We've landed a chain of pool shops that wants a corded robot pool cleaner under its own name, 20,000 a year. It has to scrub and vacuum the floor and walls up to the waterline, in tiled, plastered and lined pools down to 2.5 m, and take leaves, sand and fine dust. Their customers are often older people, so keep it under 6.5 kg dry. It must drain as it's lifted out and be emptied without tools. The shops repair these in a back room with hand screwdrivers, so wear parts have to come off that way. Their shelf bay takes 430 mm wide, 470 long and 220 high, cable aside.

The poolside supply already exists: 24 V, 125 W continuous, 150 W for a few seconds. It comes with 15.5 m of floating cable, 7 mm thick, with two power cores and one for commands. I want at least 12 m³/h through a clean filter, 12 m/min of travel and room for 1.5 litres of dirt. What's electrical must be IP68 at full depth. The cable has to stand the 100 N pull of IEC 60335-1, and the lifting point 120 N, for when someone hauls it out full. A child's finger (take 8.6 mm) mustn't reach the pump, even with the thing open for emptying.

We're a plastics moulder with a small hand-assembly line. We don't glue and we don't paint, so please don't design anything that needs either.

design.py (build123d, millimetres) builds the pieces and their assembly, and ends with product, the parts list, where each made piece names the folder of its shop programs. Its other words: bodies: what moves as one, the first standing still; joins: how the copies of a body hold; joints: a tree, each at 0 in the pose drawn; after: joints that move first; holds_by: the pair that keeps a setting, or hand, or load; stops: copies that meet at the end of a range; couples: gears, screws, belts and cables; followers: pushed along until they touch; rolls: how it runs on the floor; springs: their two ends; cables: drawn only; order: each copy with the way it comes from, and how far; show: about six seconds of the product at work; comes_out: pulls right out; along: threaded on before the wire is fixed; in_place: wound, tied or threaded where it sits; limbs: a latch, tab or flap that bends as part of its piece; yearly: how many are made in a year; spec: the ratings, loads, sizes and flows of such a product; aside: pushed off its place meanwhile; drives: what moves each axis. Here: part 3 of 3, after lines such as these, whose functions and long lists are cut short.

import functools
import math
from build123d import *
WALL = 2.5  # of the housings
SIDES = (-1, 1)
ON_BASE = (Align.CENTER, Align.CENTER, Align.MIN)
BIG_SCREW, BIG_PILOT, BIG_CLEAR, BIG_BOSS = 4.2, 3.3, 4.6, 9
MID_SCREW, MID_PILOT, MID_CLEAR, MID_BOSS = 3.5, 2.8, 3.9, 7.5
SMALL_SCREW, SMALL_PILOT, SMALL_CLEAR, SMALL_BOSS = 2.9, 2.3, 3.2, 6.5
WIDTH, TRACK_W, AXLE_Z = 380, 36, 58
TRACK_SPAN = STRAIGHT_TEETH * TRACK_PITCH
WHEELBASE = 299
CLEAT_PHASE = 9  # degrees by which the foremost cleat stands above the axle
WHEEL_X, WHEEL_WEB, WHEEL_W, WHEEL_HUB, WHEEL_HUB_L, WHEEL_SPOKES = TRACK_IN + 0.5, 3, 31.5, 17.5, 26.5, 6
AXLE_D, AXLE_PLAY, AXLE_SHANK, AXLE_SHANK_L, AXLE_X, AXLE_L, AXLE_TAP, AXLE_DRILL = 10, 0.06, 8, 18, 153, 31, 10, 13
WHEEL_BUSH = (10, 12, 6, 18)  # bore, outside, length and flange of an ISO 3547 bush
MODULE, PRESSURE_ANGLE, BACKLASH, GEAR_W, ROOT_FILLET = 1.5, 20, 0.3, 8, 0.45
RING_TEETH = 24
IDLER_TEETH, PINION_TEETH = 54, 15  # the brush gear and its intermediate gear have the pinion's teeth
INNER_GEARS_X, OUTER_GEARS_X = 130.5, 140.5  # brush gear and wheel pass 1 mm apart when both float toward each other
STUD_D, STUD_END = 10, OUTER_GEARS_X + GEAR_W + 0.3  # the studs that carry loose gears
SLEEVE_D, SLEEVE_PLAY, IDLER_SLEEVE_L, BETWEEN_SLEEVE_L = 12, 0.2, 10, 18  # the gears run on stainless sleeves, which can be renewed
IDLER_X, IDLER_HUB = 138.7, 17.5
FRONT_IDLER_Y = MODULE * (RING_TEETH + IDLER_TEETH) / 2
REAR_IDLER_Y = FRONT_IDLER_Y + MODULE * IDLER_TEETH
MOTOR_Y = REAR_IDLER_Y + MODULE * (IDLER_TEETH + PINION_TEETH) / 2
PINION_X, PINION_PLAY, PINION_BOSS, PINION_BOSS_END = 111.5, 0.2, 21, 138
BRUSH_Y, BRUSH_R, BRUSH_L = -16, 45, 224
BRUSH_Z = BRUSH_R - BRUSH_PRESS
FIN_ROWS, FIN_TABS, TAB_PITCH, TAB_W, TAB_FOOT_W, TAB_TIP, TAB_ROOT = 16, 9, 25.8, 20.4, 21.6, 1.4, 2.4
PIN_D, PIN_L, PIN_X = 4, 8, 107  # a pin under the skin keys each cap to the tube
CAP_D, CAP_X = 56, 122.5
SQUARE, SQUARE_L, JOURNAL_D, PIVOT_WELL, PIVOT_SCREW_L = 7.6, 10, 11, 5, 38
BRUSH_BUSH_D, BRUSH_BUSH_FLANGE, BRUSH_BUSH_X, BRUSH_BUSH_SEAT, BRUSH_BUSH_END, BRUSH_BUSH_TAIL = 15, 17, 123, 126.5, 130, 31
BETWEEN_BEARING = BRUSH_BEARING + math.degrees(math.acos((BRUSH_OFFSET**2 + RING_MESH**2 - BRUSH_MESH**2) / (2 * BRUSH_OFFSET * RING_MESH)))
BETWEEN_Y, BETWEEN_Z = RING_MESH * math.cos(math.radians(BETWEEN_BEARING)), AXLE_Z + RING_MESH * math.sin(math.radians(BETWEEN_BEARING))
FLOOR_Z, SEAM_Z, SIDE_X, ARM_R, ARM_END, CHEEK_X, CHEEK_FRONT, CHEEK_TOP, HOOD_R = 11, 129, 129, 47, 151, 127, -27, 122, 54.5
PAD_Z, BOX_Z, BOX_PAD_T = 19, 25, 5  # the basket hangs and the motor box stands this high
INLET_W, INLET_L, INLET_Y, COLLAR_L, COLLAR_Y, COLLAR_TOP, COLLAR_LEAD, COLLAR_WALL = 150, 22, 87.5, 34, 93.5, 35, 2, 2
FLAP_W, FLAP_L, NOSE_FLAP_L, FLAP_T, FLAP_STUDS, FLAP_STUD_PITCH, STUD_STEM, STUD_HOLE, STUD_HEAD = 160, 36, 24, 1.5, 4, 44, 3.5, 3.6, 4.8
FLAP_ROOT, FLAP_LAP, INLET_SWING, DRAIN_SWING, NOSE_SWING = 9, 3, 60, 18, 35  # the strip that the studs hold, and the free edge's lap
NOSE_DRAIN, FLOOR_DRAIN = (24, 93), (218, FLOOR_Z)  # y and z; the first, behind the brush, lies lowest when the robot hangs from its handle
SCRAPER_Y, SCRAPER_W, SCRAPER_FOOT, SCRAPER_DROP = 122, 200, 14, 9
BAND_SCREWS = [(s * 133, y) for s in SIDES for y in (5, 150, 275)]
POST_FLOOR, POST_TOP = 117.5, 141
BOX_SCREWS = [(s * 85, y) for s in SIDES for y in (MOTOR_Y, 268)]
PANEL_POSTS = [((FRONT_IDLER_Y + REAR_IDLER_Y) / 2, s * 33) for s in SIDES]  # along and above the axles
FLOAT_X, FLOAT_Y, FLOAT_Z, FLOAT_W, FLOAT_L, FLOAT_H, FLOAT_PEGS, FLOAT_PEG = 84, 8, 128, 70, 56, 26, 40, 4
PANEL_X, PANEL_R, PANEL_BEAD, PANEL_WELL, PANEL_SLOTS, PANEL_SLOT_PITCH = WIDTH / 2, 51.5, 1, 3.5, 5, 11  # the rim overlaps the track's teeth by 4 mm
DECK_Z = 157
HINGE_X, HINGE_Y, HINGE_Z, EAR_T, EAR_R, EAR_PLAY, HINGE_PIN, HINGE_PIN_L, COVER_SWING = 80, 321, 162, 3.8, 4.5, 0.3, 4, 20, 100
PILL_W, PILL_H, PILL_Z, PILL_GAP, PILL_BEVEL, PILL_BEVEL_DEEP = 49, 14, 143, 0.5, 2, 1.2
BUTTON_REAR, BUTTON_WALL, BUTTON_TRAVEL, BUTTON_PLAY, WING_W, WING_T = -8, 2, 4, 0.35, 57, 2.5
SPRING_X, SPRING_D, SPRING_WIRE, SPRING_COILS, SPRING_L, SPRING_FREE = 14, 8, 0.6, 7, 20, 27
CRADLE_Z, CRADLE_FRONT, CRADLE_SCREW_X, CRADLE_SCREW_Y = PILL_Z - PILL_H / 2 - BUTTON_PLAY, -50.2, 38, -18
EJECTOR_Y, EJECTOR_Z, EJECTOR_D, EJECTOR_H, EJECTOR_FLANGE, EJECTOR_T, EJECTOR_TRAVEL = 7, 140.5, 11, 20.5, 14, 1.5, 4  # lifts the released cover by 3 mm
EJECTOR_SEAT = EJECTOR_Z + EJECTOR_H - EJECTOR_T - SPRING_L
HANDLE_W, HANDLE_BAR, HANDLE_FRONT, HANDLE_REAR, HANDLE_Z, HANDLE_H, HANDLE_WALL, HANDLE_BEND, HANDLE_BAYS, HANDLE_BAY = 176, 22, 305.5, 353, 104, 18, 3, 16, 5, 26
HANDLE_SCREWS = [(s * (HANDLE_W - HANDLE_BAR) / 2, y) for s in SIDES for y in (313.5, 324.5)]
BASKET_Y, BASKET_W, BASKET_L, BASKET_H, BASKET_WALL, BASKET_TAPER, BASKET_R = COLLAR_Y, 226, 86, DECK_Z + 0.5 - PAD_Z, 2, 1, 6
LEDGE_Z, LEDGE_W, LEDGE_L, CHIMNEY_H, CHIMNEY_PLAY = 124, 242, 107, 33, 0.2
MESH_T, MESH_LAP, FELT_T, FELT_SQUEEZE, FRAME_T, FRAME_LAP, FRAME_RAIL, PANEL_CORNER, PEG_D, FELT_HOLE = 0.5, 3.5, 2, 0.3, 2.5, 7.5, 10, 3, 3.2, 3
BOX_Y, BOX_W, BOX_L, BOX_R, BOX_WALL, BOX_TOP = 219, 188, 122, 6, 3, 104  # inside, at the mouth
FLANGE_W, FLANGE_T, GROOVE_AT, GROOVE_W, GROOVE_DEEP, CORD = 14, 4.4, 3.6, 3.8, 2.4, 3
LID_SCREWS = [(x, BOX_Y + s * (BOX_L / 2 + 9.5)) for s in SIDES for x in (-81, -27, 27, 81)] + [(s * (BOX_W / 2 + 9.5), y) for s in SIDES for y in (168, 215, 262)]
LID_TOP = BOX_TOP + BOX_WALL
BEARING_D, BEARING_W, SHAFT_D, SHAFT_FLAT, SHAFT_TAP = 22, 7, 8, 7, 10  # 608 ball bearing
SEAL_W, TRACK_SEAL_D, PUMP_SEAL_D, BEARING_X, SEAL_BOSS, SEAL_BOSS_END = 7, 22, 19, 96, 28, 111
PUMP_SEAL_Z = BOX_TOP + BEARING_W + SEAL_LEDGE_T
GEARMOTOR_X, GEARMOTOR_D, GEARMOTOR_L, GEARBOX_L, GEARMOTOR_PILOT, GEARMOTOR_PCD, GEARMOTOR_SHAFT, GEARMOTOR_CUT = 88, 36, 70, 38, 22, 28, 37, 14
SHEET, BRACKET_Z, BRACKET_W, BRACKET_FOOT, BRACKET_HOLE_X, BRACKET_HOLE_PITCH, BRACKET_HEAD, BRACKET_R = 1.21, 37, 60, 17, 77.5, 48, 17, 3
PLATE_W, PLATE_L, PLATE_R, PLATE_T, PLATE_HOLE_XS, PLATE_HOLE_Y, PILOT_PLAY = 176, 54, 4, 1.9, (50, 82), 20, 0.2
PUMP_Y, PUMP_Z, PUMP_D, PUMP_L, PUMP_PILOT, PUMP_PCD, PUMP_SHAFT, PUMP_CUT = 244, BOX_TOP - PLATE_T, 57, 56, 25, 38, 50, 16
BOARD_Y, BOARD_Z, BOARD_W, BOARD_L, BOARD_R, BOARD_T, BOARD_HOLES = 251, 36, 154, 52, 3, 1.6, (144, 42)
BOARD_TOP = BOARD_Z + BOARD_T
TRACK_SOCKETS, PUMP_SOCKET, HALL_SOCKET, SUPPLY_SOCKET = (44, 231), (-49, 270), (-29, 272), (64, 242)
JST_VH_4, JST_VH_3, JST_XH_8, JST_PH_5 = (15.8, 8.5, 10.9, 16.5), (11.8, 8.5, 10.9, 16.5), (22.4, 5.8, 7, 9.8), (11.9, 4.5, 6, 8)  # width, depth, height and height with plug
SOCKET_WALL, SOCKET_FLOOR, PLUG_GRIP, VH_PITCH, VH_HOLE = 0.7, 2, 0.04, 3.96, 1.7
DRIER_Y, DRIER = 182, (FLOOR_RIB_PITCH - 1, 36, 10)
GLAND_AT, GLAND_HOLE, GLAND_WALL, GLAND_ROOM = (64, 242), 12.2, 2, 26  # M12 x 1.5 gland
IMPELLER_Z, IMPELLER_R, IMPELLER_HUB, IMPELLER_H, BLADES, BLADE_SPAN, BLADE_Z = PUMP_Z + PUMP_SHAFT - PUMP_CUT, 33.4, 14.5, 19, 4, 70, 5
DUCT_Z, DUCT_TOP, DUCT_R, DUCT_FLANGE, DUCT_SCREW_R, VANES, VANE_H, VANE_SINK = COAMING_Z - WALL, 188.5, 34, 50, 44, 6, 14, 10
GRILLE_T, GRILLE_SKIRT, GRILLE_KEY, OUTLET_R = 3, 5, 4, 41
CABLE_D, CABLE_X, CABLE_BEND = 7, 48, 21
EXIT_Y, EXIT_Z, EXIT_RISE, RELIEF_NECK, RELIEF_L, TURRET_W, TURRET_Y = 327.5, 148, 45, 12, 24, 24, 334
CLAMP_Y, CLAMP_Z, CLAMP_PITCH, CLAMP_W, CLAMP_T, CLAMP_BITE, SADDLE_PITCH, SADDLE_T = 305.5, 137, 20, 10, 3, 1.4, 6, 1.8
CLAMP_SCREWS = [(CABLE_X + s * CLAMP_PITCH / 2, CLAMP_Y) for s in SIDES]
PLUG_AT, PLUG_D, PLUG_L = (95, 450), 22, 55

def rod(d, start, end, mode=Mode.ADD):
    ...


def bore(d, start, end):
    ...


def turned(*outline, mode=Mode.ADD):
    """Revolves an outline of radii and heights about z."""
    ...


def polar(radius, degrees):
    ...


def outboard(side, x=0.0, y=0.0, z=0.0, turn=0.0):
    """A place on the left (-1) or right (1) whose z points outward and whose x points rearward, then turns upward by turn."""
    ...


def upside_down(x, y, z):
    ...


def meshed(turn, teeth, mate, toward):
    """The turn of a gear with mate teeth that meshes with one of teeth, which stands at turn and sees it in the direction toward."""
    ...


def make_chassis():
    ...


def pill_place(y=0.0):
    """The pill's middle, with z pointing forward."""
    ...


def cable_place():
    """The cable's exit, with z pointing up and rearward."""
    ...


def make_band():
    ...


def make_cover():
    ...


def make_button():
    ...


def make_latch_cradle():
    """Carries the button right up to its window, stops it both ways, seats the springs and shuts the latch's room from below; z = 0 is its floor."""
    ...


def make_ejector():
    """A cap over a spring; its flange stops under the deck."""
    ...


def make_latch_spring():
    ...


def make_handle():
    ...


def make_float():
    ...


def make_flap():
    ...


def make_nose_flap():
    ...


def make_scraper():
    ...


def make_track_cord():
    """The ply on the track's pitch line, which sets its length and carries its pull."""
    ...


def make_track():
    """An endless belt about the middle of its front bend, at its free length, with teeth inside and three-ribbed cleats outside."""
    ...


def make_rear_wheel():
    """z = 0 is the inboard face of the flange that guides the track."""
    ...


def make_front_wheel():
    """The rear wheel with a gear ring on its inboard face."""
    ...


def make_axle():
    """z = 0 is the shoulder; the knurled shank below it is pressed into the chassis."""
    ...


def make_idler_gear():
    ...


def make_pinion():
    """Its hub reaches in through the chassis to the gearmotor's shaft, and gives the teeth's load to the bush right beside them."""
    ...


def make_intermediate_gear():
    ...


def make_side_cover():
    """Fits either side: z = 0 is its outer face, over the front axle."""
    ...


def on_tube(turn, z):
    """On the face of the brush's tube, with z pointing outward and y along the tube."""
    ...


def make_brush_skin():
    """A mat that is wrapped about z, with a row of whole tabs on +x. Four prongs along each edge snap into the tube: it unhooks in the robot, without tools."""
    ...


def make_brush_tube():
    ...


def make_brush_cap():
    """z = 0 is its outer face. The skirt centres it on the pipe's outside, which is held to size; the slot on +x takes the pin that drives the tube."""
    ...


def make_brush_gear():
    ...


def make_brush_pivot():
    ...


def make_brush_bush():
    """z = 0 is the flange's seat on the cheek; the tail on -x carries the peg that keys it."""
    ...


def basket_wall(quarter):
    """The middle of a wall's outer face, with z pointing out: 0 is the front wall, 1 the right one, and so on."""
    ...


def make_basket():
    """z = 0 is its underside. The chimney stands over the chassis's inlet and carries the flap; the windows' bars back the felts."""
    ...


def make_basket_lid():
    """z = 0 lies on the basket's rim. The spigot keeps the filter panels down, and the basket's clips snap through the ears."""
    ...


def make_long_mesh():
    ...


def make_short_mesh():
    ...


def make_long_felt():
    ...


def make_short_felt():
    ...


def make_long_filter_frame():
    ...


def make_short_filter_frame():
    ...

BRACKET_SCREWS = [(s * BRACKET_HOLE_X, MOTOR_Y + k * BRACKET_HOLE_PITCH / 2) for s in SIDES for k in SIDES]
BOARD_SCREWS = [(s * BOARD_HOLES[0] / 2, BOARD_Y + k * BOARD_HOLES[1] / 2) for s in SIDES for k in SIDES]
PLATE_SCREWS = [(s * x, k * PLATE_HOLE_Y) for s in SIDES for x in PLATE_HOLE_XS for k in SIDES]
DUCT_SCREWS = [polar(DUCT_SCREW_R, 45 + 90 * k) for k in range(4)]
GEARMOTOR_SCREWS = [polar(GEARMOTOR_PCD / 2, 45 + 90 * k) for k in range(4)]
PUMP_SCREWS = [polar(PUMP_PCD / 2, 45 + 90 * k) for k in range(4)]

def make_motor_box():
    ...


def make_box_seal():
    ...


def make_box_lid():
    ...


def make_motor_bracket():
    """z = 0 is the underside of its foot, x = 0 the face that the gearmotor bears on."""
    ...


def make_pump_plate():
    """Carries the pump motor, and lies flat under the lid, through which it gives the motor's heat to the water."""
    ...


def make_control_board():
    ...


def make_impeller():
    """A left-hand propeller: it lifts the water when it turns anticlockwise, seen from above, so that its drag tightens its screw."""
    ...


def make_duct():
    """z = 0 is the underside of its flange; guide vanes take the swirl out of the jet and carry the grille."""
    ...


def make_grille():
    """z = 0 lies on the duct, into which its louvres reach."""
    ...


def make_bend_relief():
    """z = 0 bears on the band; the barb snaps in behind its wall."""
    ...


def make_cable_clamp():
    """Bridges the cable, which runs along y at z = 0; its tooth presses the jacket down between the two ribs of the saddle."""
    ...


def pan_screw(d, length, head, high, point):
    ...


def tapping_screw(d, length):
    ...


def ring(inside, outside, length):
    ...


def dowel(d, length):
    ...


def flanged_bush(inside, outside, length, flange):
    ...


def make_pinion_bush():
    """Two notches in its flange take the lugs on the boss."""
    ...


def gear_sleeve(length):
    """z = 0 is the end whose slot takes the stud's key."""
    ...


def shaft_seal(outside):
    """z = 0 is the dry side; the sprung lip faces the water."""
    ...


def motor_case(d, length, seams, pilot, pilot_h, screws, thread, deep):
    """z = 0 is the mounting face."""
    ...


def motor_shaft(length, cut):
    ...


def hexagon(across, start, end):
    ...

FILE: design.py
def make_gland():
    with BuildPart() as gland:
        turned((0, -7), (5.3, -7), (6, -6.3), (6, 1), (6.2, 1), (6.2, 6), (7.2, 6), (7.2, 16), (6.4, 19), (4.7, 21), (0, 21))
        hexagon(15, 1, 5)
        hexagon(15, 6, 13.5)
        bore(CABLE_D, -7, 21)
    return gland.part


def make_gland_nut():
    with BuildPart() as nut:
        hexagon(18, 0, 5)
        bore(12, 0, 5)
    return nut.part


def make_drier():
    with BuildPart() as sachet:
        Box(*DRIER, align=ON_BASE)
        fillet(sachet.edges(), 3)
    return sachet.part


def board_socket(width, depth, high, _):
    """A shrouded header with a key slot in its front wall."""
    with BuildPart() as socket:
        Box(width, depth, high, align=ON_BASE)
        with Locations((0, 0, SOCKET_FLOOR)):
            Box(width - 2 * SOCKET_WALL, depth - 2 * SOCKET_WALL, high, align=ON_BASE, mode=Mode.SUBTRACT)
        with Locations((0, -depth / 2, high / 2)):
            Box(width / 3, depth / 2, high, align=ON_BASE, mode=Mode.SUBTRACT)
    return socket.part


def lead_plug(width, depth, high, mated):
    """The crimp housing for such a header; z = 0 is the board."""
    with BuildPart() as plug:
        with Locations((0, 0, SOCKET_FLOOR)):
            Box(width - 2 * SOCKET_WALL + PLUG_GRIP, depth - 2 * SOCKET_WALL, mated - SOCKET_FLOOR, align=ON_BASE)
        chamfer(plug.faces().sort_by(Axis.Z)[0].edges(), 0.3)
        with Locations((0, -depth / 4, high / 2 + 0.2)):
            Box(width / 3 - 0.2, depth / 2, mated - high / 2 - 0.2, align=ON_BASE)
        with Locations((0, 0, mated - 1)):
            Box(width, depth, 1, align=ON_BASE)
    return plug.part


def make_plug():
    r = PLUG_D / 2
    with BuildPart() as plug:
        turned((0, 0), (5, 0), (7.5, 16), (r - 2, 20), (r - 2, PLUG_L - 20), (r, PLUG_L - 20), (r, PLUG_L - 4), (r - 3, PLUG_L - 4), (r - 3, PLUG_L), (r - 4.5, PLUG_L), (r - 4.5, PLUG_L - 12), (0, PLUG_L - 12))
        with PolarLocations(3.5, 3):
            rod(2.5, PLUG_L - 12, PLUG_L - 3)
    return plug.part


# How far each gear is turned, so that its teeth stand in its neighbour's gaps
WHEEL_TURN = 180 - CLEAT_PHASE
BRUSH_TURN = 180 / FIN_ROWS
FRONT_IDLER_TURN = meshed(WHEEL_TURN, RING_TEETH, IDLER_TEETH, 0)
REAR_IDLER_TURN = meshed(FRONT_IDLER_TURN, IDLER_TEETH, IDLER_TEETH, 0)
PINION_TURN = meshed(REAR_IDLER_TURN, IDLER_TEETH, PINION_TEETH, 0)
BETWEEN_TURN = meshed(WHEEL_TURN, RING_TEETH, PINION_TEETH, BETWEEN_BEARING)
BRUSH_GEAR_TURN = meshed(BETWEEN_TURN, PINION_TEETH, PINION_TEETH, math.degrees(math.atan2(BRUSH_Z - BETWEEN_Z, BRUSH_Y - BETWEEN_Y)))

if __name__ == "__main__":
    big_screw, mid_screw, m4_screw = tapping_screw(BIG_SCREW, 16), tapping_screw(MID_SCREW, 13), pan_screw(4, 10, 8, 3.1, 0.5)
    short_screw, brush_screw, box_screw = tapping_screw(MID_SCREW, 9.5), tapping_screw(MID_SCREW, PIVOT_SCREW_L), tapping_screw(BIG_SCREW, 13)
    board_screw, m3_screw = tapping_screw(SMALL_SCREW, 9.5), pan_screw(3, 6, 5.6, 2.4, 0.4)
    track, front_wheel, rear_wheel, axle, side_cover = make_track(), make_front_wheel(), make_rear_wheel(), make_axle(), make_side_cover()
    idler, pinion, brush_cap, brush_bush = make_idler_gear(), make_pinion(), make_brush_cap(), make_brush_bush()
    wheel_bush, pinion_bush, washer = flanged_bush(*WHEEL_BUSH), make_pinion_bush(), ring(5.3, 15, 1)
    outer_ring, inner_ring, track_seal = ring(13, BEARING_D, BEARING_W), ring(SHAFT_D, 12.5, BEARING_W), shaft_seal(TRACK_SEAL_D)
    gearmotor, gearmotor_shaft = motor_case(GEARMOTOR_D, GEARMOTOR_L, (8, GEARBOX_L), GEARMOTOR_PILOT, 2.5, GEARMOTOR_SCREWS, 3, 7), motor_shaft(GEARMOTOR_SHAFT, GEARMOTOR_CUT)
    pump_motor = motor_case(PUMP_D, PUMP_L, (12, PUMP_L - 14), PUMP_PILOT, 1.5, PUMP_SCREWS, 4, 10)
    bracket, flap, foam, spring, hinge_pin, cap_pin = make_motor_bracket(), make_flap(), make_float(), make_latch_spring(), dowel(HINGE_PIN, HINGE_PIN_L), dowel(PIN_D, PIN_L)
    long_mesh, short_mesh, long_felt, short_felt = make_long_mesh(), make_short_mesh(), make_long_felt(), make_short_felt()
    long_frame, short_frame = make_long_filter_frame(), make_short_filter_frame()
    track_socket, track_plug = board_socket(*JST_XH_8), lead_plug(*JST_XH_8)

    track_cord, idler_sleeve = make_track_cord(), gear_sleeve(IDLER_SLEEVE_L)
    tracks = [outboard(1, s * (WIDTH - TRACK_W) / 2, (WHEELBASE - TRACK_SPAN) / 2, AXLE_Z) for s in SIDES]
    on_board = lambda x, y, turn=0: Location((x, y, BOARD_TOP), turn)
    track_sockets = [on_board(s * TRACK_SOCKETS[0], TRACK_SOCKETS[1], 90 - 90 * s) for s in SIDES]
    axles = [(s, y) for s in SIDES for y in (0, WHEELBASE)]
    idlers = [(s, y, turn) for s in SIDES for y, turn in ((FRONT_IDLER_Y, FRONT_IDLER_TURN), (REAR_IDLER_Y, REAR_IDLER_TURN))]
    studs = [*[outboard(s, STUD_END, y, AXLE_Z) for s, y, _ in idlers], outboard(1, STUD_END, BETWEEN_Y, BETWEEN_Z)]
    motor_axis = lambda s, x, turn=0: outboard(s, x, MOTOR_Y, AXLE_Z, turn)
    brush_axis = lambda s, x, turn=0: outboard(s, x, BRUSH_Y, BRUSH_Z, turn)
    pump_axis = lambda z: Location((0, PUMP_Y, z))
    bearings = [*[motor_axis(s, BEARING_X) for s in SIDES], pump_axis(BOX_TOP)]
    basket_place = Location((0, BASKET_Y, PAD_Z))
    in_basket = lambda quarter, inward: basket_place * basket_wall(quarter) * upside_down(0, 0, FELT_SQUEEZE - BASKET_WALL - inward)
    assembly = Compound(children=[
        Location() * make_chassis(),  # Chassis-1
        Location() * make_band(),  # Band-1
        Location() * make_cover(),  # Cover-1
        *[Location((x, y, POST_TOP + 1 + WALL)) * big_screw for x, y in BAND_SCREWS],  # Band screw
        *[outboard(s, HINGE_X - HINGE_PIN_L / 2, HINGE_Y, HINGE_Z) * hinge_pin for s in SIDES],  # Hinge pin
        pill_place(BUTTON_REAR).location * make_button(),  # Button-1
        Location((0, 0, CRADLE_Z)) * make_latch_cradle(),  # Latch cradle-1
        *[pill_place(BUTTON_REAR + BUTTON_TRAVEL).location * Location((s * SPRING_X, 0, 0)) * spring for s in SIDES],  # Latch spring
        Location((0, EJECTOR_Y, EJECTOR_Z)) * make_ejector(),  # Ejector-1
        Location((0, EJECTOR_Y, EJECTOR_SEAT)) * spring,  # Latch spring-3
        *[upside_down(s * CRADLE_SCREW_X, CRADLE_SCREW_Y, CRADLE_Z - WALL) * mid_screw for s in SIDES],  # Cradle screw
        *[Location((s * FLOAT_X, FLOAT_Y, FLOAT_Z)) * foam for s in SIDES],  # Float
        Location((0, 0, HANDLE_Z)) * make_handle(),  # Handle-1
        *[upside_down(x, y, HANDLE_Z - HANDLE_WALL) * big_screw for x, y in HANDLE_SCREWS],  # Handle screw
        Location((0, *FLOOR_DRAIN)) * flap,  # Drain flap-1
        Location((0, *NOSE_DRAIN)) * make_nose_flap(),  # Nose flap-1
        Location((0, SCRAPER_Y, FLOOR_Z)) * make_scraper(),  # Scraper-1
        *[place * track for place in tracks],  # Track
        *[place * track_cord for place in tracks],  # Track cord
        *[outboard(s, WHEEL_X, 0, AXLE_Z, WHEEL_TURN) * front_wheel for s in SIDES],  # Front wheel
        *[outboard(s, WHEEL_X, WHEELBASE, AXLE_Z, WHEEL_TURN) * rear_wheel for s in SIDES],  # Rear wheel
        *[outboard(-s, -WHEEL_X, y, AXLE_Z) * wheel_bush for s, y in axles],  # Inner wheel bush
        *[outboard(s, WHEEL_X + WHEEL_HUB_L, y, AXLE_Z) * wheel_bush for s, y in axles],  # Outer wheel bush
        *[outboard(s, AXLE_X, y, AXLE_Z) * axle for s, y in axles],  # Axle
        *[outboard(s, PANEL_X, 0, AXLE_Z) * side_cover for s in SIDES],  # Side cover
        *[outboard(s, PANEL_X - PANEL_WELL, y, AXLE_Z) * m4_screw for s, y in axles],  # Axle screw
        *[outboard(s, ARM_END + 1.5 + WALL, y, AXLE_Z + up) * big_screw for s in SIDES for y, up in PANEL_POSTS],  # Side cover screw
        *[outboard(s, IDLER_X, y, AXLE_Z, turn) * idler for s, y, turn in idlers],  # Idler gear
        outboard(1, INNER_GEARS_X, BETWEEN_Y, BETWEEN_Z, BETWEEN_TURN) * make_intermediate_gear(),  # Intermediate gear-1
        *[outboard(s, IDLER_X - 0.2, y, AXLE_Z) * idler_sleeve for s, y, _ in idlers],  # Idler sleeve
        outboard(1, INNER_GEARS_X - 0.2, BETWEEN_Y, BETWEEN_Z) * gear_sleeve(BETWEEN_SLEEVE_L),  # Intermediate sleeve-1
        *[place * washer for place in studs],  # Gear washer
        *[place * Location((0, 0, 1)) * big_screw for place in studs],  # Gear screw
        *[motor_axis(s, PINION_X, PINION_TURN) * pinion for s in SIDES],  # Pinion
        *[motor_axis(s, PINION_BOSS_END) * pinion_bush for s in SIDES],  # Pinion bush
        *[motor_axis(s, GEARMOTOR_X + GEARMOTOR_SHAFT + 3) * m4_screw for s in SIDES],  # Pinion screw
        brush_axis(1, 0, BRUSH_TURN) * make_brush_tube(),  # Brush tube-1
        brush_axis(1, 0, BRUSH_TURN) * make_brush_skin(),  # Brush skin-1
        *[brush_axis(1, 0) * on_tube(BRUSH_TURN, s * PIN_X) * Location((0, 0, -PIN_L - 0.2)) * cap_pin for s in SIDES],  # Cap pin
        *[brush_axis(-s, -CAP_X, BRUSH_TURN) * brush_cap for s in SIDES],  # Brush cap
        *[brush_axis(s, BRUSH_BUSH_SEAT, 90) * brush_bush for s in SIDES],  # Brush bush
        brush_axis(-1, CAP_X, BRUSH_TURN) * make_brush_pivot(),  # Brush pivot-1
        brush_axis(1, CAP_X, BRUSH_TURN) * make_brush_gear(),  # Brush gear-1
        *[brush_axis(s, INNER_GEARS_X + GEAR_W - PIVOT_WELL) * brush_screw for s in SIDES],  # Brush screw
        Location() * make_motor_box(),  # Motor box-1
        Location((0, BOX_Y, BOX_TOP - GROOVE_DEEP + CORD / 2)) * make_box_seal(),  # Box seal-1
        Location() * make_box_lid(),  # Box lid-1
        *[Location((x, y, LID_TOP)) * mid_screw for x, y in LID_SCREWS],  # Lid screw
        *[upside_down(x, y, BOX_Z - BOX_PAD_T) * box_screw for x, y in BOX_SCREWS],  # Box screw
        *[place * outer_ring for place in bearings],  # Bearing outer ring
        *[place * inner_ring for place in bearings],  # Bearing inner ring
        *[motor_axis(s, BEARING_X + BEARING_W) * track_seal for s in SIDES],  # Track shaft seal
        pump_axis(PUMP_SEAL_Z) * shaft_seal(PUMP_SEAL_D),  # Pump shaft seal-1
        *[motor_axis(s, GEARMOTOR_X) * gearmotor for s in SIDES],  # Gearmotor
        *[motor_axis(s, GEARMOTOR_X, PINION_TURN) * gearmotor_shaft for s in SIDES],  # Gearmotor shaft
        *[Location((s * GEARMOTOR_X, MOTOR_Y, BRACKET_Z), (0, 0, 90 - 90 * s)) * bracket for s in SIDES],  # Motor bracket
        *[motor_axis(s, GEARMOTOR_X + SHEET) * Location((x, y, 0)) * m3_screw for s in SIDES for x, y in GEARMOTOR_SCREWS],  # Gearmotor screw
        *[Location((x, y, BRACKET_Z + SHEET)) * short_screw for x, y in BRACKET_SCREWS],  # Bracket screw
        Location((0, BOARD_Y, BOARD_Z)) * make_control_board(),  # Control board-1
        *[Location((x, y, BOARD_Z + BOARD_T)) * board_screw for x, y in BOARD_SCREWS],  # Board screw
        on_board(*SUPPLY_SOCKET) * board_socket(*JST_VH_4),  # Inlet socket-1
        on_board(*SUPPLY_SOCKET) * lead_plug(*JST_VH_4),  # Inlet plug-1
        on_board(*PUMP_SOCKET) * board_socket(*JST_VH_3),  # Pump socket-1
        on_board(*PUMP_SOCKET) * lead_plug(*JST_VH_3),  # Pump plug-1
        on_board(*HALL_SOCKET) * board_socket(*JST_PH_5),  # Hall socket-1
        on_board(*HALL_SOCKET) * lead_plug(*JST_PH_5),  # Hall plug-1
        *[place * track_socket for place in track_sockets],  # Gearmotor socket
        *[place * track_plug for place in track_sockets],  # Gearmotor plug
        Location((0, DRIER_Y, BOX_Z + BOX_WALL)) * make_drier(),  # Desiccant-1
        pump_axis(PUMP_Z) * pump_motor,  # Pump motor-1
        pump_axis(PUMP_Z) * motor_shaft(PUMP_SHAFT, PUMP_CUT),  # Pump shaft-1
        pump_axis(PUMP_Z) * make_pump_plate(),  # Pump plate-1
        *[Location((x, PUMP_Y + y, PUMP_Z + PLATE_T)) * m4_screw for x, y in PUMP_SCREWS],  # Pump motor screw
        *[upside_down(x, PUMP_Y + y, PUMP_Z) * short_screw for x, y in PLATE_SCREWS],  # Plate screw
        pump_axis(IMPELLER_Z) * make_impeller(),  # Impeller-1
        pump_axis(IMPELLER_Z + IMPELLER_H) * m4_screw,  # Impeller screw-1
        pump_axis(DUCT_Z) * make_duct(),  # Duct-1
        *[Location((x, PUMP_Y + y, DUCT_Z + WALL)) * mid_screw for x, y in DUCT_SCREWS],  # Duct screw
        pump_axis(DUCT_TOP) * make_grille(),  # Grille-1
        pump_axis(DUCT_TOP + GRILLE_T) * mid_screw,  # Grille screw-1
        Location((*GLAND_AT, LID_TOP)) * make_gland(),  # Cable gland-1
        Location((*GLAND_AT, LID_TOP)) * ring(GLAND_HOLE, 15, 1.2),  # Gland washer-1
        upside_down(*GLAND_AT, LID_TOP - GLAND_WALL) * make_gland_nut(),  # Gland nut-1
        Location((CABLE_X, CLAMP_Y, CLAMP_Z)) * make_cable_clamp(),  # Cable clamp-1
        *[Location((x, y, CLAMP_Z + CLAMP_T)) * big_screw for x, y in CLAMP_SCREWS],  # Clamp screw
        cable_place().location * make_bend_relief(),  # Bend relief-1
        outboard(1, *PLUG_AT, PLUG_D / 2) * make_plug(),  # Supply plug-1
        basket_place * make_basket(),  # Basket-1
        Location((0, BASKET_Y, PAD_Z + BASKET_H)) * make_basket_lid(),  # Basket lid-1
        upside_down(0, COLLAR_Y, PAD_Z + CHIMNEY_H) * flap,  # Inlet flap-1
        *[in_basket(quarter, FELT_T + FRAME_T) * long_mesh for quarter in (0, 2)],  # Long mesh
        *[in_basket(quarter, FELT_T + FRAME_T) * short_mesh for quarter in (1, 3)],  # Short mesh
        *[in_basket(quarter, 0) * long_felt for quarter in (0, 2)],  # Long felt
        *[in_basket(quarter, 0) * short_felt for quarter in (1, 3)],  # Short felt
        *[in_basket(quarter, FELT_T) * long_frame for quarter in (0, 2)],  # Long filter frame
        *[in_basket(quarter, FELT_T) * short_frame for quarter in (1, 3)],  # Short filter frame
    ])


def made(folder, material, finish, **more):
    return {"folder": folder, "material": material, "finish": finish, **more}


def stainless(name):
    return {"bought": name, "material": "stainless steel 316", "finish": "stainless steel"}


def tapped(d, pitch, places, start, end):
    return [{"male": False, "d": d, "pitch": pitch, "from": [x, y, start], "to": [x, y, end]} for x, y in places]


def copies(name, last, first=1):
    return [f"{name}-{k}" for k in range(first, last + 1)]


def put(names, way, travel):
    return {"put": [names] if isinstance(names, str) else names, "from": way, "travel": travel}


def axis_x(name, y, z):
    return {"name": name, "type": "hinge", "on": "frame", "moves": name, "at": [0, y, z], "axis": [1, 0, 0]}


def geared(follows, drive, teeth, mate, between):
    return {"follows": follows, "drive": drive, "ratio": -mate / teeth, "between": between}


def flap_limb(name, copy, y, z, opens, swing, length=FLAP_L):
    """The free part of a flap that lies on the face at z, and opens upward (1) or downward (-1)."""
    root = length / 2 - FLAP_ROOT
    box = [[-FLAP_W / 2, -length / 2, -FLAP_T], [FLAP_W / 2, root, 0]]
    return {"name": name, "of": copy, "box": box, "at": [0, y + root, z + opens * FLAP_T / 2], "axis": [-opens, 0, 0], "range": [0, swing]}


def service_loop(x, y, z, radius, pitch, quarters):
    """Points and headings of a lead that is coiled about a line along x through y and z. It starts at the top, heading rearward, and moves on by pitch a turn."""
    return [([x + pitch * k / 4, y + out, z + up], [0, up / radius, -out / radius]) for k in quarters for up, out in [polar(radius, 90 * k)]]


def cable(d, finish, *points):
    return {"d": d, "finish": finish, "through": [["frame", point, way] for point, way in points]}


def on_exit(out):
    """The point and heading of the supply cable at out along its bend relief."""
    way = polar(1, EXIT_RISE)
    return [CABLE_X, EXIT_Y + out * way[0], EXIT_Z + out * way[1]], [0, *way]


UP, DOWN, AHEAD, BEHIND = [0, 0, 1], [0, 0, -1], [0, -1, 0], [0, 1, 0]
HANDS = [("left", -1, 1), ("right", 1, 2)]  # name, side and number of its copies
PALE, NAVY, WHITE, GREY, DARK = "#c9c8d0 plastic", "#0b2670 plastic", "#f4f4f6 plastic", "#7d8586 plastic", "#33373b plastic"
GEARMOTOR = "brushless planetary gear motor 36 mm, 24 V 14 W, 51:1, 67 rpm, 1.4 N m, 0.8 A, Hall sensors, 8-core lead, stainless shaft 8 x 37 tapped M4"
PUMP_MOTOR = "brushless motor 57 mm, 24 V 65 W, 2800 rpm, 0.22 N m, 3.4 A, Hall sensors, stainless shaft 8 x 50 tapped M4, two leads"
GLAND = "compression gland M12 x 1.5 for a 7 mm cable, polyamide, IP68 to 5 bar"
BUSH = {"material": "filled pa6 with solid lubricant", "finish": "dark grey plastic"}
WALL_WAYS = {"Long": ((0, -1, 0), (0, 1, 0)), "Short": ((1, 0, 0), (-1, 0, 0))}
CONNECTORS = {  # header, housing, grams of each and copies
    "Inlet": ("JST B4P-VH header, 4 poles, 10 A", "JST VHR-4N housing with crimp contacts, 4 poles, 10 A", 1.2, [1]),
    "Pump": ("JST B3P-VH header, 3 poles, 10 A", "JST VHR-3N housing with crimp contacts, 3 poles, 10 A", 0.9, [1]),
    "Hall": ("JST B5B-PH-K header, 5 poles, 2 A", "JST PHR-5 housing with crimp contacts, 5 poles, 2 A", 0.25, [1]),
    "Gearmotor": ("JST B8B-XH-A header, 8 poles, 3 A", "JST XHP-8 housing with crimp contacts, 8 poles, 3 A", 0.7, [1, 2]),
}
SOCKETS, PLUGS = ([f"{lead} {half}-{n}" for lead, (*_, numbers) in CONNECTORS.items() for n in numbers] for half in ("socket", "plug"))

product = {
    "name": "Robotic pool cleaner",
    "yearly": 20000,
    "pieces": {
        "Chassis": made("chassis", "ASA", PALE),
        "Band": made("band", "ASA", NAVY),
        "Cover": made("cover", "ASA", WHITE),
        "Button": made("button", "ASA", WHITE),
        "Latch cradle": made("latch_cradle", "acetal (POM)", WHITE),
        "Latch spring": made("latch_spring", "stainless steel 304", "stainless steel"),
        "Float": made("float", "foam", "#e8e6dc plastic"),  # rigid closed-cell polyethylene
        "Ejector": made("ejector", "acetal (POM)", WHITE),
        "Handle": made("handle", "ASA", NAVY),
        "Drain flap": made("flap", "silicone", "grey rubber"),
        "Nose flap": made("nose_flap", "silicone", "grey rubber"),
        "Inlet flap": made("flap", "silicone", "black rubber"),
        "Scraper": made("scraper", "TPE", "grey rubber"),
        "Track": made("track", "rubber EPDM", "#78838a rubber"),
        "Front wheel": made("front_wheel", "acetal (POM)", "#6b747a plastic"),
        "Rear wheel": made("rear_wheel", "acetal (POM)", "#6b747a plastic"),
        "Axle": made("axle", "stainless steel 316", "stainless steel", threads=tapped(4, 0.7, [(0, 0)], AXLE_L, AXLE_L - AXLE_TAP)),
        "Side cover": made("side_cover", "ASA", PALE),
        "Idler gear": made("idler_gear", "acetal (POM)", WHITE),
        "Intermediate gear": made("intermediate_gear", "PBT-GF30", "black plastic"),
        "Pinion": made("pinion", "PBT-GF30", "black plastic"),
        "Brush tube": made("brush_tube", "PVC", DARK),
        "Brush skin": made("brush_skin", "TPE", "#858a8b rubber"),
        "Brush cap": made("brush_cap", "acetal (POM)", "#9a9c98 plastic"),
        "Brush bush": made("brush_bush", "HDPE", "#b4b5b2 plastic"),
        "Brush pivot": made("brush_pivot", "acetal (POM)", WHITE),
        "Brush gear": made("brush_gear", "acetal (POM)", WHITE),
        "Motor box": made("motor_box", "PC-ABS", DARK),
        "Box seal": made("box_seal", "rubber EPDM", "black rubber"),
        "Box lid": made("box_lid", "PC-ABS", DARK),
        "Motor bracket": made("motor_bracket", "galvanised steel DX51D", "zinc steel"),
        "Pump plate": made("pump_plate", "aluminium 5052-H32", "aluminium"),  # bedded in thermal paste
        "Control board": made("control_board", "FR4", "green plastic"),
        "Impeller": made("impeller", "PP-GF30", "black plastic"),
        "Duct": made("duct", "ASA", GREY),
        "Grille": made("grille", "ASA", DARK),
        "Bend relief": made("bend_relief", "TPE", "grey rubber"),
        "Cable clamp": made("cable_clamp", "PP-GF30", "black plastic"),
        "Basket": made("basket", "PP", WHITE),
        "Basket lid": made("basket_lid", "PP", GREY),
        "Long mesh": made("long_mesh", "fabric", "#cfd4d8 fabric"),  # meshes and felts are polypropylene, and the meshes weld to their frames
        "Short mesh": made("short_mesh", "fabric", "#cfd4d8 fabric"),
        "Long felt": made("long_felt", "felt", "white felt"),
        "Short felt": made("short_felt", "felt", "white felt"),
        "Long filter frame": made("long_filter_frame", "PP", DARK),
        "Short filter frame": made("short_filter_frame", "PP", DARK),
        **{f"{name} screw": stainless("TAPPING 4.2x16") for name in ("Band", "Handle", "Side cover", "Gear", "Clamp")},
        **{f"{name} screw": stainless("TAPPING 3.5x13") for name in ("Cradle", "Lid", "Duct", "Grille")},
        **{f"{name} screw": stainless("TAPPING 3.5x9.5") for name in ("Bracket", "Plate")},
        **{f"{name} screw": stainless("ISO7045 M4x10") for name in ("Axle", "Pinion", "Pump motor", "Impeller")},  # machine screws have a nylon locking patch
        "Brush screw": stainless(f"TAPPING 3.5x{PIVOT_SCREW_L}"),
        "Box screw": stainless("TAPPING 4.2x13"),
        "Board screw": stainless("TAPPING 2.9x9.5"),
        "Gearmotor screw": stainless("ISO7045 M3x6"),
        "Hinge pin": stainless("grooved pin ISO 8742 4 x 20, centre grooves, stainless A4"),
        "Cap pin": stainless("grooved pin ISO 8744 4 x 8, full-length taper grooves, stainless A4"),
        "Idler sleeve": stainless(f"spacer sleeve {STUD_D} x {SLEEVE_D} x {IDLER_SLEEVE_L}, ground, slotted across one end, stainless A4"),
        "Intermediate sleeve": stainless(f"spacer sleeve {STUD_D} x {SLEEVE_D} x {BETWEEN_SLEEVE_L}, ground, slotted across one end, stainless A4"),
        "Track cord": {"bought": "endless ply of dipped polyester tyre cord, 32 x 0.8, 933 +-0.8 long, 50 N for 1 % of stretch", "material": "fabric", "finish": "black fabric", "grams": 26},
        "Gear washer": stainless("large washer ISO7093 M5, 15 x 1, stainless A4"),
        "Inner wheel bush": {"bought": "flanged plain bush 10 x 12 x 6, flange 18, plastic", "grams": 0.5, **BUSH},
        "Outer wheel bush": {"bought": "flanged plain bush 10 x 12 x 6, flange 18, plastic", "grams": 0.5, **BUSH},
        "Pinion bush": {"bought": "flanged plain bush 14 x 16 x 12, flange 22 with two 2.3 mm notches, plastic", "grams": 1.1, **BUSH},
        "Bearing outer ring": {"bought": "BEARING 608"},
        "Bearing inner ring": {"bought": "BEARING 608"},
        "Track shaft seal": {"bought": "rotary shaft seal 8 x 22 x 7, twin lip, nbr, stainless spring", "material": "rubber NBR", "finish": "black rubber", "grams": 5},
        "Pump shaft seal": {"bought": "rotary shaft seal 8 x 19 x 7, twin lip, nbr, stainless spring", "material": "rubber NBR", "finish": "black rubber", "grams": 4},
        "Gearmotor": {"bought": GEARMOTOR, "material": "steel", "finish": "steel", "grams": 330, "threads": tapped(3, 0.5, GEARMOTOR_SCREWS, 0, -7)},
        "Gearmotor shaft": {"bought": GEARMOTOR, "material": "stainless steel 316", "finish": "stainless steel", "grams": 15, "threads": tapped(4, 0.7, [(0, 0)], GEARMOTOR_SHAFT, GEARMOTOR_SHAFT - SHAFT_TAP)},
        "Pump motor": {"bought": PUMP_MOTOR, "material": "steel", "finish": "blackened steel", "grams": 600, "threads": tapped(4, 0.7, PUMP_SCREWS, 0, -10)},
        "Pump shaft": {"bought": PUMP_MOTOR, "material": "stainless steel 316", "finish": "stainless steel", "grams": 24, "threads": tapped(4, 0.7, [(0, 0)], PUMP_SHAFT, PUMP_SHAFT - SHAFT_TAP)},
        **{f"{lead} {half}": {"bought": name, "material": "pa6", "finish": "white plastic", "grams": grams} for lead, (*names, grams, _) in CONNECTORS.items() for half, name in zip(("socket", "plug"), names)},
        "Desiccant": {"bought": "silica gel sachet 5 g", "material": "fabric", "finish": "white fabric", "grams": 6},
        "Cable gland": {"bought": GLAND, "material": "pa6", "finish": "light grey plastic", "grams": 3.5, "threads": [{"male": True, "d": 12, "pitch": 1.5, "from": [0, 0, 1], "to": [0, 0, -7]}]},
        "Gland washer": {"bought": "sealing washer M12, EPDM", "material": "rubber EPDM", "finish": "black rubber", "grams": 0.2},
        "Gland nut": {"bought": "gland locknut M12 x 1.5, nylon", "material": "pa6", "finish": "light grey plastic", "grams": 1, "threads": tapped(12, 1.5, [(0, 0)], 0, 5)},
        "Supply plug": {"bought": "keyed cable plug, 3 poles, 24 V 10 A, IP67", "material": "pa6", "finish": "black plastic", "grams": 25},
    },
    "bodies": {
        "frame": ["Chassis-1"],
        **{f"{hand} track": [f"Front wheel-{n}", f"Inner wheel bush-{2 * n - 1}", f"Outer wheel bush-{2 * n - 1}"] for hand, _, n in HANDS},
        **{f"{hand} rear wheel": [f"Rear wheel-{n}", f"Inner wheel bush-{2 * n}", f"Outer wheel bush-{2 * n}"] for hand, _, n in HANDS},
        **{f"{hand} front idler": [f"Idler gear-{2 * n - 1}"] for hand, _, n in HANDS},
        **{f"{hand} rear idler": [f"Idler gear-{2 * n}"] for hand, _, n in HANDS},
        **{f"{hand} pinion": [f"Pinion-{n}", f"Pinion screw-{n}", f"Gearmotor shaft-{n}", f"Bearing inner ring-{n}"] for hand, _, n in HANDS},
        "intermediate gear": ["Intermediate gear-1"],
        "brush": ["Brush tube-1", "Brush skin-1", "Brush gear-1", "Brush pivot-1", *copies("Brush cap", 2), *copies("Brush screw", 2), *copies("Cap pin", 2)],
        "impeller": ["Impeller-1", "Impeller screw-1", "Pump shaft-1", "Bearing inner ring-3"],
        "button": ["Button-1"],
        "ejector": ["Ejector-1"],
        "cover": ["Cover-1"],
        "basket": ["Basket-1", "Basket lid-1", "Inlet flap-1", *[f"{size} {part}-{n}" for size in WALL_WAYS for part in ("mesh", "felt", "filter frame") for n in (1, 2)]],
    },
    "joins": [
        # The axles are knurled and the pins grooved. Bushes, floats and bearings are also shut in by their neighbours.
        # The brush's caps and bushes are only push fits: a pin or peg keys each, and tube and cheeks shut them in
        # Pinion bushes and gear sleeves only slide in place: lugs or a key stop each from turning, and pinions and gear washers shut them in
        *[[name, "Chassis-1", "press"] for name in (*copies("Axle", 4), *copies("Pinion bush", 2), *copies("Brush bush", 2), *copies("Idler sleeve", 4), "Intermediate sleeve-1")],
        *[[f"Track-{n}", f"Track cord-{n}", "overmould"] for n in (1, 2)],
        *[[name, "Chassis-1", "snap"] for name in ("Drain flap-1", "Nose flap-1", "Scraper-1")],
        *[[name, "Band-1", "press"] for name in (*copies("Hinge pin", 2), *copies("Float", 2))],
        ["Bend relief-1", "Band-1", "snap"],
        *[[f"{end} wheel bush-{2 * n - back}", f"{wheel} wheel-{n}", "press"] for end in ("Inner", "Outer") for wheel, back in (("Front", 1), ("Rear", 0)) for n in (1, 2)],
        *[[name, "Brush tube-1", "press"] for name in (*copies("Brush cap", 2), *copies("Cap pin", 2))],
        ["Brush skin-1", "Brush tube-1", "snap"],
        *[[name, "Motor box-1", "press"] for name in (*copies("Bearing outer ring", 2), *copies("Track shaft seal", 2))],
        *[[name, "Box lid-1", "press"] for name in ("Bearing outer ring-3", "Pump shaft seal-1")],
        *[[f"Bearing inner ring-{n}", shaft, "press"] for n, shaft in enumerate((*copies("Gearmotor shaft", 2), "Pump shaft-1"), 1)],  # a push fit, which turns with the shaft
        *[[socket, "Control board-1", "solder"] for socket in SOCKETS],
        *[[plug, socket, "press"] for plug, socket in zip(PLUGS, SOCKETS)],  # held by their contacts and moulded latches
        ["Desiccant-1", "Motor box-1", "clamp"],  # wedged between two ribs
        ["Basket lid-1", "Basket-1", "snap"],
        ["Inlet flap-1", "Basket-1", "snap"],
        *[[f"{size} {layer}-{n}", f"{size} filter frame-{n}", how] for size in WALL_WAYS for n in (1, 2) for layer, how in (("mesh", "weld"), ("felt", "press"))],
    ],
    "joints": [
        *[axis_x(f"{hand} {part}", y, AXLE_Z) for hand, _, _ in HANDS for part, y in (("track", 0), ("rear wheel", WHEELBASE), ("front idler", FRONT_IDLER_Y), ("rear idler", REAR_IDLER_Y), ("pinion", MOTOR_Y))],
        axis_x("intermediate gear", BETWEEN_Y, BETWEEN_Z),
        axis_x("brush", BRUSH_Y, BRUSH_Z),
        {"name": "impeller", "type": "hinge", "on": "frame", "moves": "impeller", "at": [0, PUMP_Y, IMPELLER_Z], "axis": UP},
        {"name": "button", "type": "slide", "on": "frame", "moves": "button", "at": [0, BUTTON_REAR, PILL_Z], "axis": BEHIND, "range": [0, BUTTON_TRAVEL]},
        {"name": "cover", "type": "hinge", "on": "frame", "moves": "cover", "at": [0, HINGE_Y, HINGE_Z], "axis": [-1, 0, 0], "range": [0, COVER_SWING], "after": {"button": BUTTON_TRAVEL}, "holds_by": ["Cover-1", "Button-1"]},
        {"name": "ejector", "type": "slide", "on": "frame", "moves": "ejector", "at": [0, EJECTOR_Y, DECK_Z], "axis": UP, "range": [0, EJECTOR_TRAVEL]},
        {"name": "basket", "type": "slide", "on": "frame", "moves": "basket", "at": [0, BASKET_Y, PAD_Z], "axis": UP, "range": [0, 150], "after": {"button": BUTTON_TRAVEL, "cover": COVER_SWING}, "comes_out": True, "holds_by": "hand"},
    ],
    "stops": [
        {"joint": "button", "at": 0, "between": ["Button-1", "Latch cradle-1"]},
        {"joint": "button", "at": BUTTON_TRAVEL, "between": ["Button-1", "Latch cradle-1"]},
        {"joint": "cover", "at": 0, "between": ["Cover-1", "Band-1"]},
        {"joint": "cover", "at": COVER_SWING, "between": ["Cover-1", "Band-1"]},
        {"joint": "ejector", "at": EJECTOR_TRAVEL, "between": ["Ejector-1", "Band-1"]},
        {"joint": "basket", "at": 0, "between": ["Basket-1", "Band-1"]},
    ],
    "followers": [{"joint": "ejector", "between": ["Ejector-1", "Cover-1"], "toward": 1}],
    "couples": [
        *[{"follows": f"{hand} rear wheel", "drive": f"{hand} track", "between": [f"Rear wheel-{n}", f"Front wheel-{n}"], "belt": f"Track-{n}"} for hand, _, n in HANDS],
        *[geared(f"{hand} front idler", f"{hand} track", IDLER_TEETH, RING_TEETH, [f"Idler gear-{2 * n - 1}", f"Front wheel-{n}"]) for hand, _, n in HANDS],
        *[geared(f"{hand} rear idler", f"{hand} front idler", IDLER_TEETH, IDLER_TEETH, [f"Idler gear-{2 * n}", f"Idler gear-{2 * n - 1}"]) for hand, _, n in HANDS],
        *[geared(f"{hand} pinion", f"{hand} rear idler", PINION_TEETH, IDLER_TEETH, [f"Pinion-{n}", f"Idler gear-{2 * n}"]) for hand, _, n in HANDS],
        geared("intermediate gear", "right track", PINION_TEETH, RING_TEETH, ["Intermediate gear-1", "Front wheel-2"]),
        geared("brush", "intermediate gear", PINION_TEETH, PINION_TEETH, ["Brush gear-1", "Intermediate gear-1"]),
    ],
    "drives": [
        *[{"joint": f"{hand} track", "by": [f"Gearmotor-{n}", f"Gearmotor shaft-{n}"], "rated": 1.8, "peak": 2.9, "speed": 250} for hand, _, n in HANDS],
        {"joint": "impeller", "by": ["Pump motor-1", "Pump shaft-1"], "rated": 0.22, "peak": 0.45, "speed": 16800},
    ],
    "limbs": [
        flap_limb("inlet flap", "Inlet flap-1", COLLAR_Y, PAD_Z + CHIMNEY_H, 1, INLET_SWING),
        flap_limb("front drain", "Nose flap-1", *NOSE_DRAIN, -1, NOSE_SWING, NOSE_FLAP_L),
        flap_limb("rear drain", "Drain flap-1", *FLOOR_DRAIN, -1, DRAIN_SWING),
    ],

    "springs": [
        *[{"copy": f"Latch spring-{n}", "from": ["frame", [s * SPRING_X, BUTTON_REAR + BUTTON_TRAVEL, PILL_Z]], "to": ["button", [s * SPRING_X, BUTTON_REAR + BUTTON_TRAVEL - SPRING_L, PILL_Z]]} for _, s, n in HANDS],
        {"copy": "Latch spring-3", "from": ["frame", [0, EJECTOR_Y, EJECTOR_SEAT]], "to": ["ejector", [0, EJECTOR_Y, EJECTOR_SEAT + SPRING_L]]},
    ],
    # 24 V, 5.2 A (8 A fuse): from the poolside supply, whose switch is the stop, by two cores of the floating cable to J1.
    # Commands and reports: the third core, a LIN bus at 24 V, from J1 to transceiver U8. Sensor U9 tells when the box is too hot, or damp from a leak.
    # 5 V, 0.5 A: step-down converter U1, for the Hall sensors. 3.3 V, 0.15 A: regulator U2, for processor U3 and gyroscope U4.
    # Pump motor, 3.4 A: three MOSFET half bridges, by its lead from J2; its Hall sensors by a second lead to J5.
    # A shunt in the 24 V line measures the whole draw, and U3 slows the pump where it would pass 125 W, or 150 W for a few seconds.
    # Left and right gearmotor, 0.8 A, 1.3 A peak: drivers U5 and U6, by their leads from J3 and J4, which also bring the Hall signals. Both have U, V, W, 5 V, ground and Hall U, V, W on pins 1 to 8.
    # The three leads from the box's lid are 170 to 220 mm long, and coil up as it shuts: they are plugged in with the lid lying beside the box.
    "cables": [
        cable(
            CABLE_D, "#2a62c4 rubber",
            ([*GLAND_AT, BOX_TOP - 5], UP),
            ([*GLAND_AT, LID_TOP + 21], UP),
            ([GLAND_AT[0], GLAND_AT[1] + CABLE_BEND, LID_TOP + 21 + CABLE_BEND], BEHIND),
            ([CABLE_X, CLAMP_Y - CLAMP_W / 2, CLAMP_Z], BEHIND),
            ([CABLE_X, CLAMP_Y + SADDLE_PITCH / 2, CLAMP_Z], BEHIND),
            on_exit(-6),
            on_exit(RELIEF_L + 20),
            ([CABLE_X, PLUG_AT[1] - 10, 130], DOWN),
            ([CABLE_X + 4, PLUG_AT[1], 55], DOWN),
            ([*PLUG_AT, PLUG_D / 2], [1, 0, 0]),
        ),
        cable(4.5, "black rubber", ([*GLAND_AT, BOX_TOP - 5], DOWN), *service_loop(GLAND_AT[0] + 6, GLAND_AT[1] - 14, 77, 14, -5, range(1, 10)), ([*SUPPLY_SOCKET, BOARD_TOP + JST_VH_4[3]], DOWN)),  # its three cores, in a sleeve
        *[cable(4, "black rubber", ([s * (GEARMOTOR_X - GEARMOTOR_L + 14), MOTOR_Y + GEARMOTOR_D / 2, AXLE_Z], [s * 0.4, 1, 0]), ([s * TRACK_SOCKETS[0], TRACK_SOCKETS[1], BOARD_TOP + JST_XH_8[3]], DOWN)) for s in SIDES],
        cable(5, "black rubber", ([-PUMP_D / 2, PUMP_Y - 4, PUMP_Z - 10], [-1, 0, 0]), *service_loop(-47, PUMP_SOCKET[1] - 15, 77, 15, -6, range(6)), ([*PUMP_SOCKET, BOARD_TOP + JST_VH_3[3]], DOWN)),
        cable(3, "grey rubber", ([-PUMP_D / 2, PUMP_Y + 2, PUMP_Z - PUMP_L / 2], [-1, 0, 0]), *service_loop(-40, HALL_SOCKET[1] - 13, 61, 13, 3.2, range(10)), ([*HALL_SOCKET, BOARD_TOP + JST_PH_5[3]], DOWN)),
    ],
    "order": [
        *[step for hand, s, n in HANDS for step in (
            {"group": f"{hand} gearmotor", "steps": [
                {"put": [f"Gearmotor-{n}", f"Gearmotor shaft-{n}"]},
                put(f"Motor bracket-{n}", [s, 0, 0], 60),
                put(copies("Gearmotor screw", 4 * n, 4 * n - 3), [s, 0, 0], 40),
            ]},
            {"group": f"{hand} track", "steps": [{"put": [f"Track cord-{n}"]}, {"put": [f"Track-{n}"], "in_place": "poured"}]},  # pressed round its cord
            {"group": f"{hand} rear wheel", "steps": [{"put": [f"Rear wheel-{n}"]}, put(f"Inner wheel bush-{2 * n}", [-s, 0, 0], 30), put(f"Outer wheel bush-{2 * n}", [s, 0, 0], 30)]},
            {"group": f"{hand} front wheel", "steps": [{"put": [f"Front wheel-{n}"]}, put(f"Inner wheel bush-{2 * n - 1}", [-s, 0, 0], 30), put(f"Outer wheel bush-{2 * n - 1}", [s, 0, 0], 30)]},
        )],
        {"group": "pump motor", "steps": [{"put": ["Pump motor-1", "Pump shaft-1"]}, put("Pump plate-1", UP, 70), put(copies("Pump motor screw", 4), UP, 70)]},
        # Each motor's shaft is drawn into its bearing by its tapped end, against a tubular anvil that reaches the inner ring through the seal's empty seat.
        # The seal follows, greased, over a thin sleeve that covers the shaft's flat.
        {"group": "box lid", "steps": [
            {"put": ["Box lid-1"]},
            put(["Bearing outer ring-3", "Bearing inner ring-3"], DOWN, 30),
            put("Gland washer-1", UP, 30),
            put("Cable gland-1", UP, 40),
            put("Gland nut-1", DOWN, 20),
            put("@pump motor", DOWN, 70),
            put(copies("Plate screw", len(PLATE_SCREWS)), DOWN, 70),
            put("Pump shaft seal-1", UP, 45),
        ]},
        {"group": "board", "steps": [{"put": ["Control board-1"]}, put(SOCKETS, UP, 15)]},
        {"group": "motor unit", "steps": [
            {"put": ["Motor box-1"]},
            *[put([f"Bearing outer ring-{n}", f"Bearing inner ring-{n}"], [s, 0, 0], 30) for _, s, n in HANDS],
            put("Desiccant-1", UP, 90),
            put("@board", UP, 90),
            put(copies("Board screw", 4), UP, 90),
            *[step for hand, s, n in HANDS for step in (
                {"put": [f"@{hand} gearmotor"], "path": [[-s * 33, 0, 0], [0, 0, 80]]},
                put(copies("Bracket screw", 2 * n, 2 * n - 1), UP, 90),
                put(f"Track shaft seal-{n}", [s, 0, 0], 30),
            )],
            put(PLUGS, UP, 80),
            put("Box seal-1", UP, 10),
            put("@box lid", UP, 80),
            put(copies("Lid screw", len(LID_SCREWS)), UP, 60),
            put("Impeller-1", UP, 30),
            put("Impeller screw-1", UP, 20),
            put("Duct-1", UP, 40),
            put(copies("Duct screw", 4), UP, 80),
        ]},
        {"group": "brush", "steps": [
            {"put": ["Brush tube-1"]},
            *[put(f"Brush cap-{n}", [s, 0, 0], 45) for _, s, n in HANDS],
            put(copies("Cap pin", 2), [0, *polar(1, BRUSH_TURN)], 30),
            {"put": ["Brush skin-1"], "in_place": "wound"},
        ]},
        {"group": "band", "steps": [
            {"put": ["Band-1"]},
            {"put": ["Button-1"], "path": [[0, 7, 0], [0, 0, -30]]},
            {"put": copies("Latch spring", 2), "path": [[0, 17, 0], [0, 0, -30]]},
            put("Ejector-1", DOWN, 35),
            put("Latch spring-3", DOWN, 35),
            put("Latch cradle-1", DOWN, 30),
            put(copies("Cradle screw", 2), DOWN, 30),
            put(copies("Float", 2), DOWN, 30),
            put("Bend relief-1", on_exit(0)[1], 20),
        ]},
        *[{"group": f"{size.lower()} filter {n}", "steps": [{"put": [f"{size} filter frame-{n}"]}, put(f"{size} mesh-{n}", [-v for v in way], 10), put(f"{size} felt-{n}", way, 10)]} for size, ways in WALL_WAYS.items() for n, way in enumerate(ways, 1)],
        {"group": "basket", "steps": [
            {"put": ["Basket-1"]},
            put("Inlet flap-1", UP, 120),
            *[put(f"@{size.lower()} filter {n}", [*(v * math.tan(math.radians(BASKET_TAPER)) for v in way[:2]), 1], BASKET_H + 10) for size, ways in WALL_WAYS.items() for n, way in enumerate(ways, 1)],
            put("Basket lid-1", UP, 25),
        ]},
        {"put": ["Chassis-1"]},
        put(["Drain flap-1", "Nose flap-1", "Scraper-1"], DOWN, 100),
        put("Handle-1", DOWN, 110),
        put(copies("Handle screw", 4), DOWN, 120),
        *[step for _, s, n in HANDS for step in (
            put(copies("Axle", 2 * n, 2 * n - 1), [s, 0, 0], 40),
            put(f"Pinion bush-{n}", [s, 0, 0], 50),
            {"put": [f"Brush bush-{n}"], "path": [[-s * 10, 0, 0], [0, -70, 0]]},
        )],
        put("@motor unit", UP, 130),
        put(copies("Box screw", 4), DOWN, 30),
        put("@brush", AHEAD, 100),
        put("Brush pivot-1", [-1, 0, 0], 80),
        put("Brush gear-1", [1, 0, 0], 80),
        put("Intermediate sleeve-1", [1, 0, 0], 60),
        put("Intermediate gear-1", [1, 0, 0], 60),
        *[step for hand, s, n in HANDS for step in (
            put(f"Brush screw-{n}", [s, 0, 0], 100),
            put(f"Pinion-{n}", [s, 0, 0], 80),
            put(f"Pinion screw-{n}", [s, 0, 0], 80),
            put(copies("Idler sleeve", 2 * n, 2 * n - 1), [s, 0, 0], 60),
            put(f"Idler gear-{2 * n}", [s, 0, 0], 60),
            put(f"Idler gear-{2 * n - 1}", [s, 0, 0], 60),
            put(copies("Gear washer", 3 * n - 1, 2 * n - 1), [s, 0, 0], 40),
            put(copies("Gear screw", 3 * n - 1, 2 * n - 1), [s, 0, 0], 60),
            put(f"@{hand} front wheel", [s, 0, 0], 50),
            put(f"@{hand} rear wheel", [s, 0, 0], 50),
            put(f"@{hand} track", [s, 0, 0], 45),  # stretched over the wheels
            put(f"Side cover-{n}", [s, 0, 0], 45),
            put([*copies("Axle screw", 2 * n, 2 * n - 1), *copies("Side cover screw", 2 * n, 2 * n - 1)], [s, 0, 0], 60),
        )],
        put("Cable clamp-1", UP, 60),
        put(copies("Clamp screw", 2), UP, 80),
        put("@band", UP, 70),
        put(copies("Band screw", len(BAND_SCREWS)), UP, 70),
        put("Grille-1", UP, 15),
        put("Grille screw-1", UP, 20),
        put("@basket", UP, 180),
        {"put": ["Cover-1"], "from": UP, "travel": 60, "aside": {"Button-1": [0, BUTTON_TRAVEL, 0]}},
        *[put(f"Hinge pin-{n}", [s, 0, 0], 90) for _, s, n in HANDS],
        put("Supply plug-1", UP, 30),  # the cable comes with plug, bend relief and gland on it, and is wired with the lid
    ],
    "rolls": {"along": AHEAD, "wheels": [[f"{hand} track", f"Front wheel-{n}"] for hand, _, n in HANDS]},
    "show": [
        {"move": {"roll": 300, "impeller": 2160}, "seconds": 2.5, "steady": True},
        {"move": {"button": BUTTON_TRAVEL}, "seconds": 0.3},
        {"move": {"cover": COVER_SWING}, "seconds": 1},
        {"move": {"basket": 150}, "seconds": 1},
        {"move": {"basket": 0}, "seconds": 0.7},
        {"move": {"cover": 0}, "seconds": 0.8},
        {"move": {"button": 0}, "seconds": 0.2},
    ],
    "spec": {
        "size": [WIDTH, None, None],
        "grams": 5700,
        "volts": 24,
        "watts": 125,
        "ip": 68,
        "flows": [  # with its leaves into the basket; and filtered, from round the basket to the outlet
            {"of": "water", "bar": 0.05, "in": [0, INLET_Y, FLOOR_Z + 1], "out": [0, BASKET_Y, PAD_Z + LEDGE_Z], "open": {"inlet flap": INLET_SWING}, "bore": 15},
            {"of": "water", "bar": 0.05, "in": [0, BASKET_Y - BASKET_L / 2 - 20, SEAM_Z], "out": [0, PUMP_Y - 20, DUCT_TOP - VANE_SINK - VANE_H / 2], "bore": 10},
        ],
        "loads": [  # lifted out full of water; the cord pull of IEC 60335-1
            {"on": "Handle-1", "newtons": 120, "way": BEHIND, "at": [0, HANDLE_REAR - HANDLE_BAR, HANDLE_Z - HANDLE_H / 2]},
            {"on": "Cable clamp-1", "newtons": 100, "way": BEHIND, "at": [CABLE_X, CLAMP_Y, CLAMP_Z + CABLE_D / 2]},
        ],
    },
}
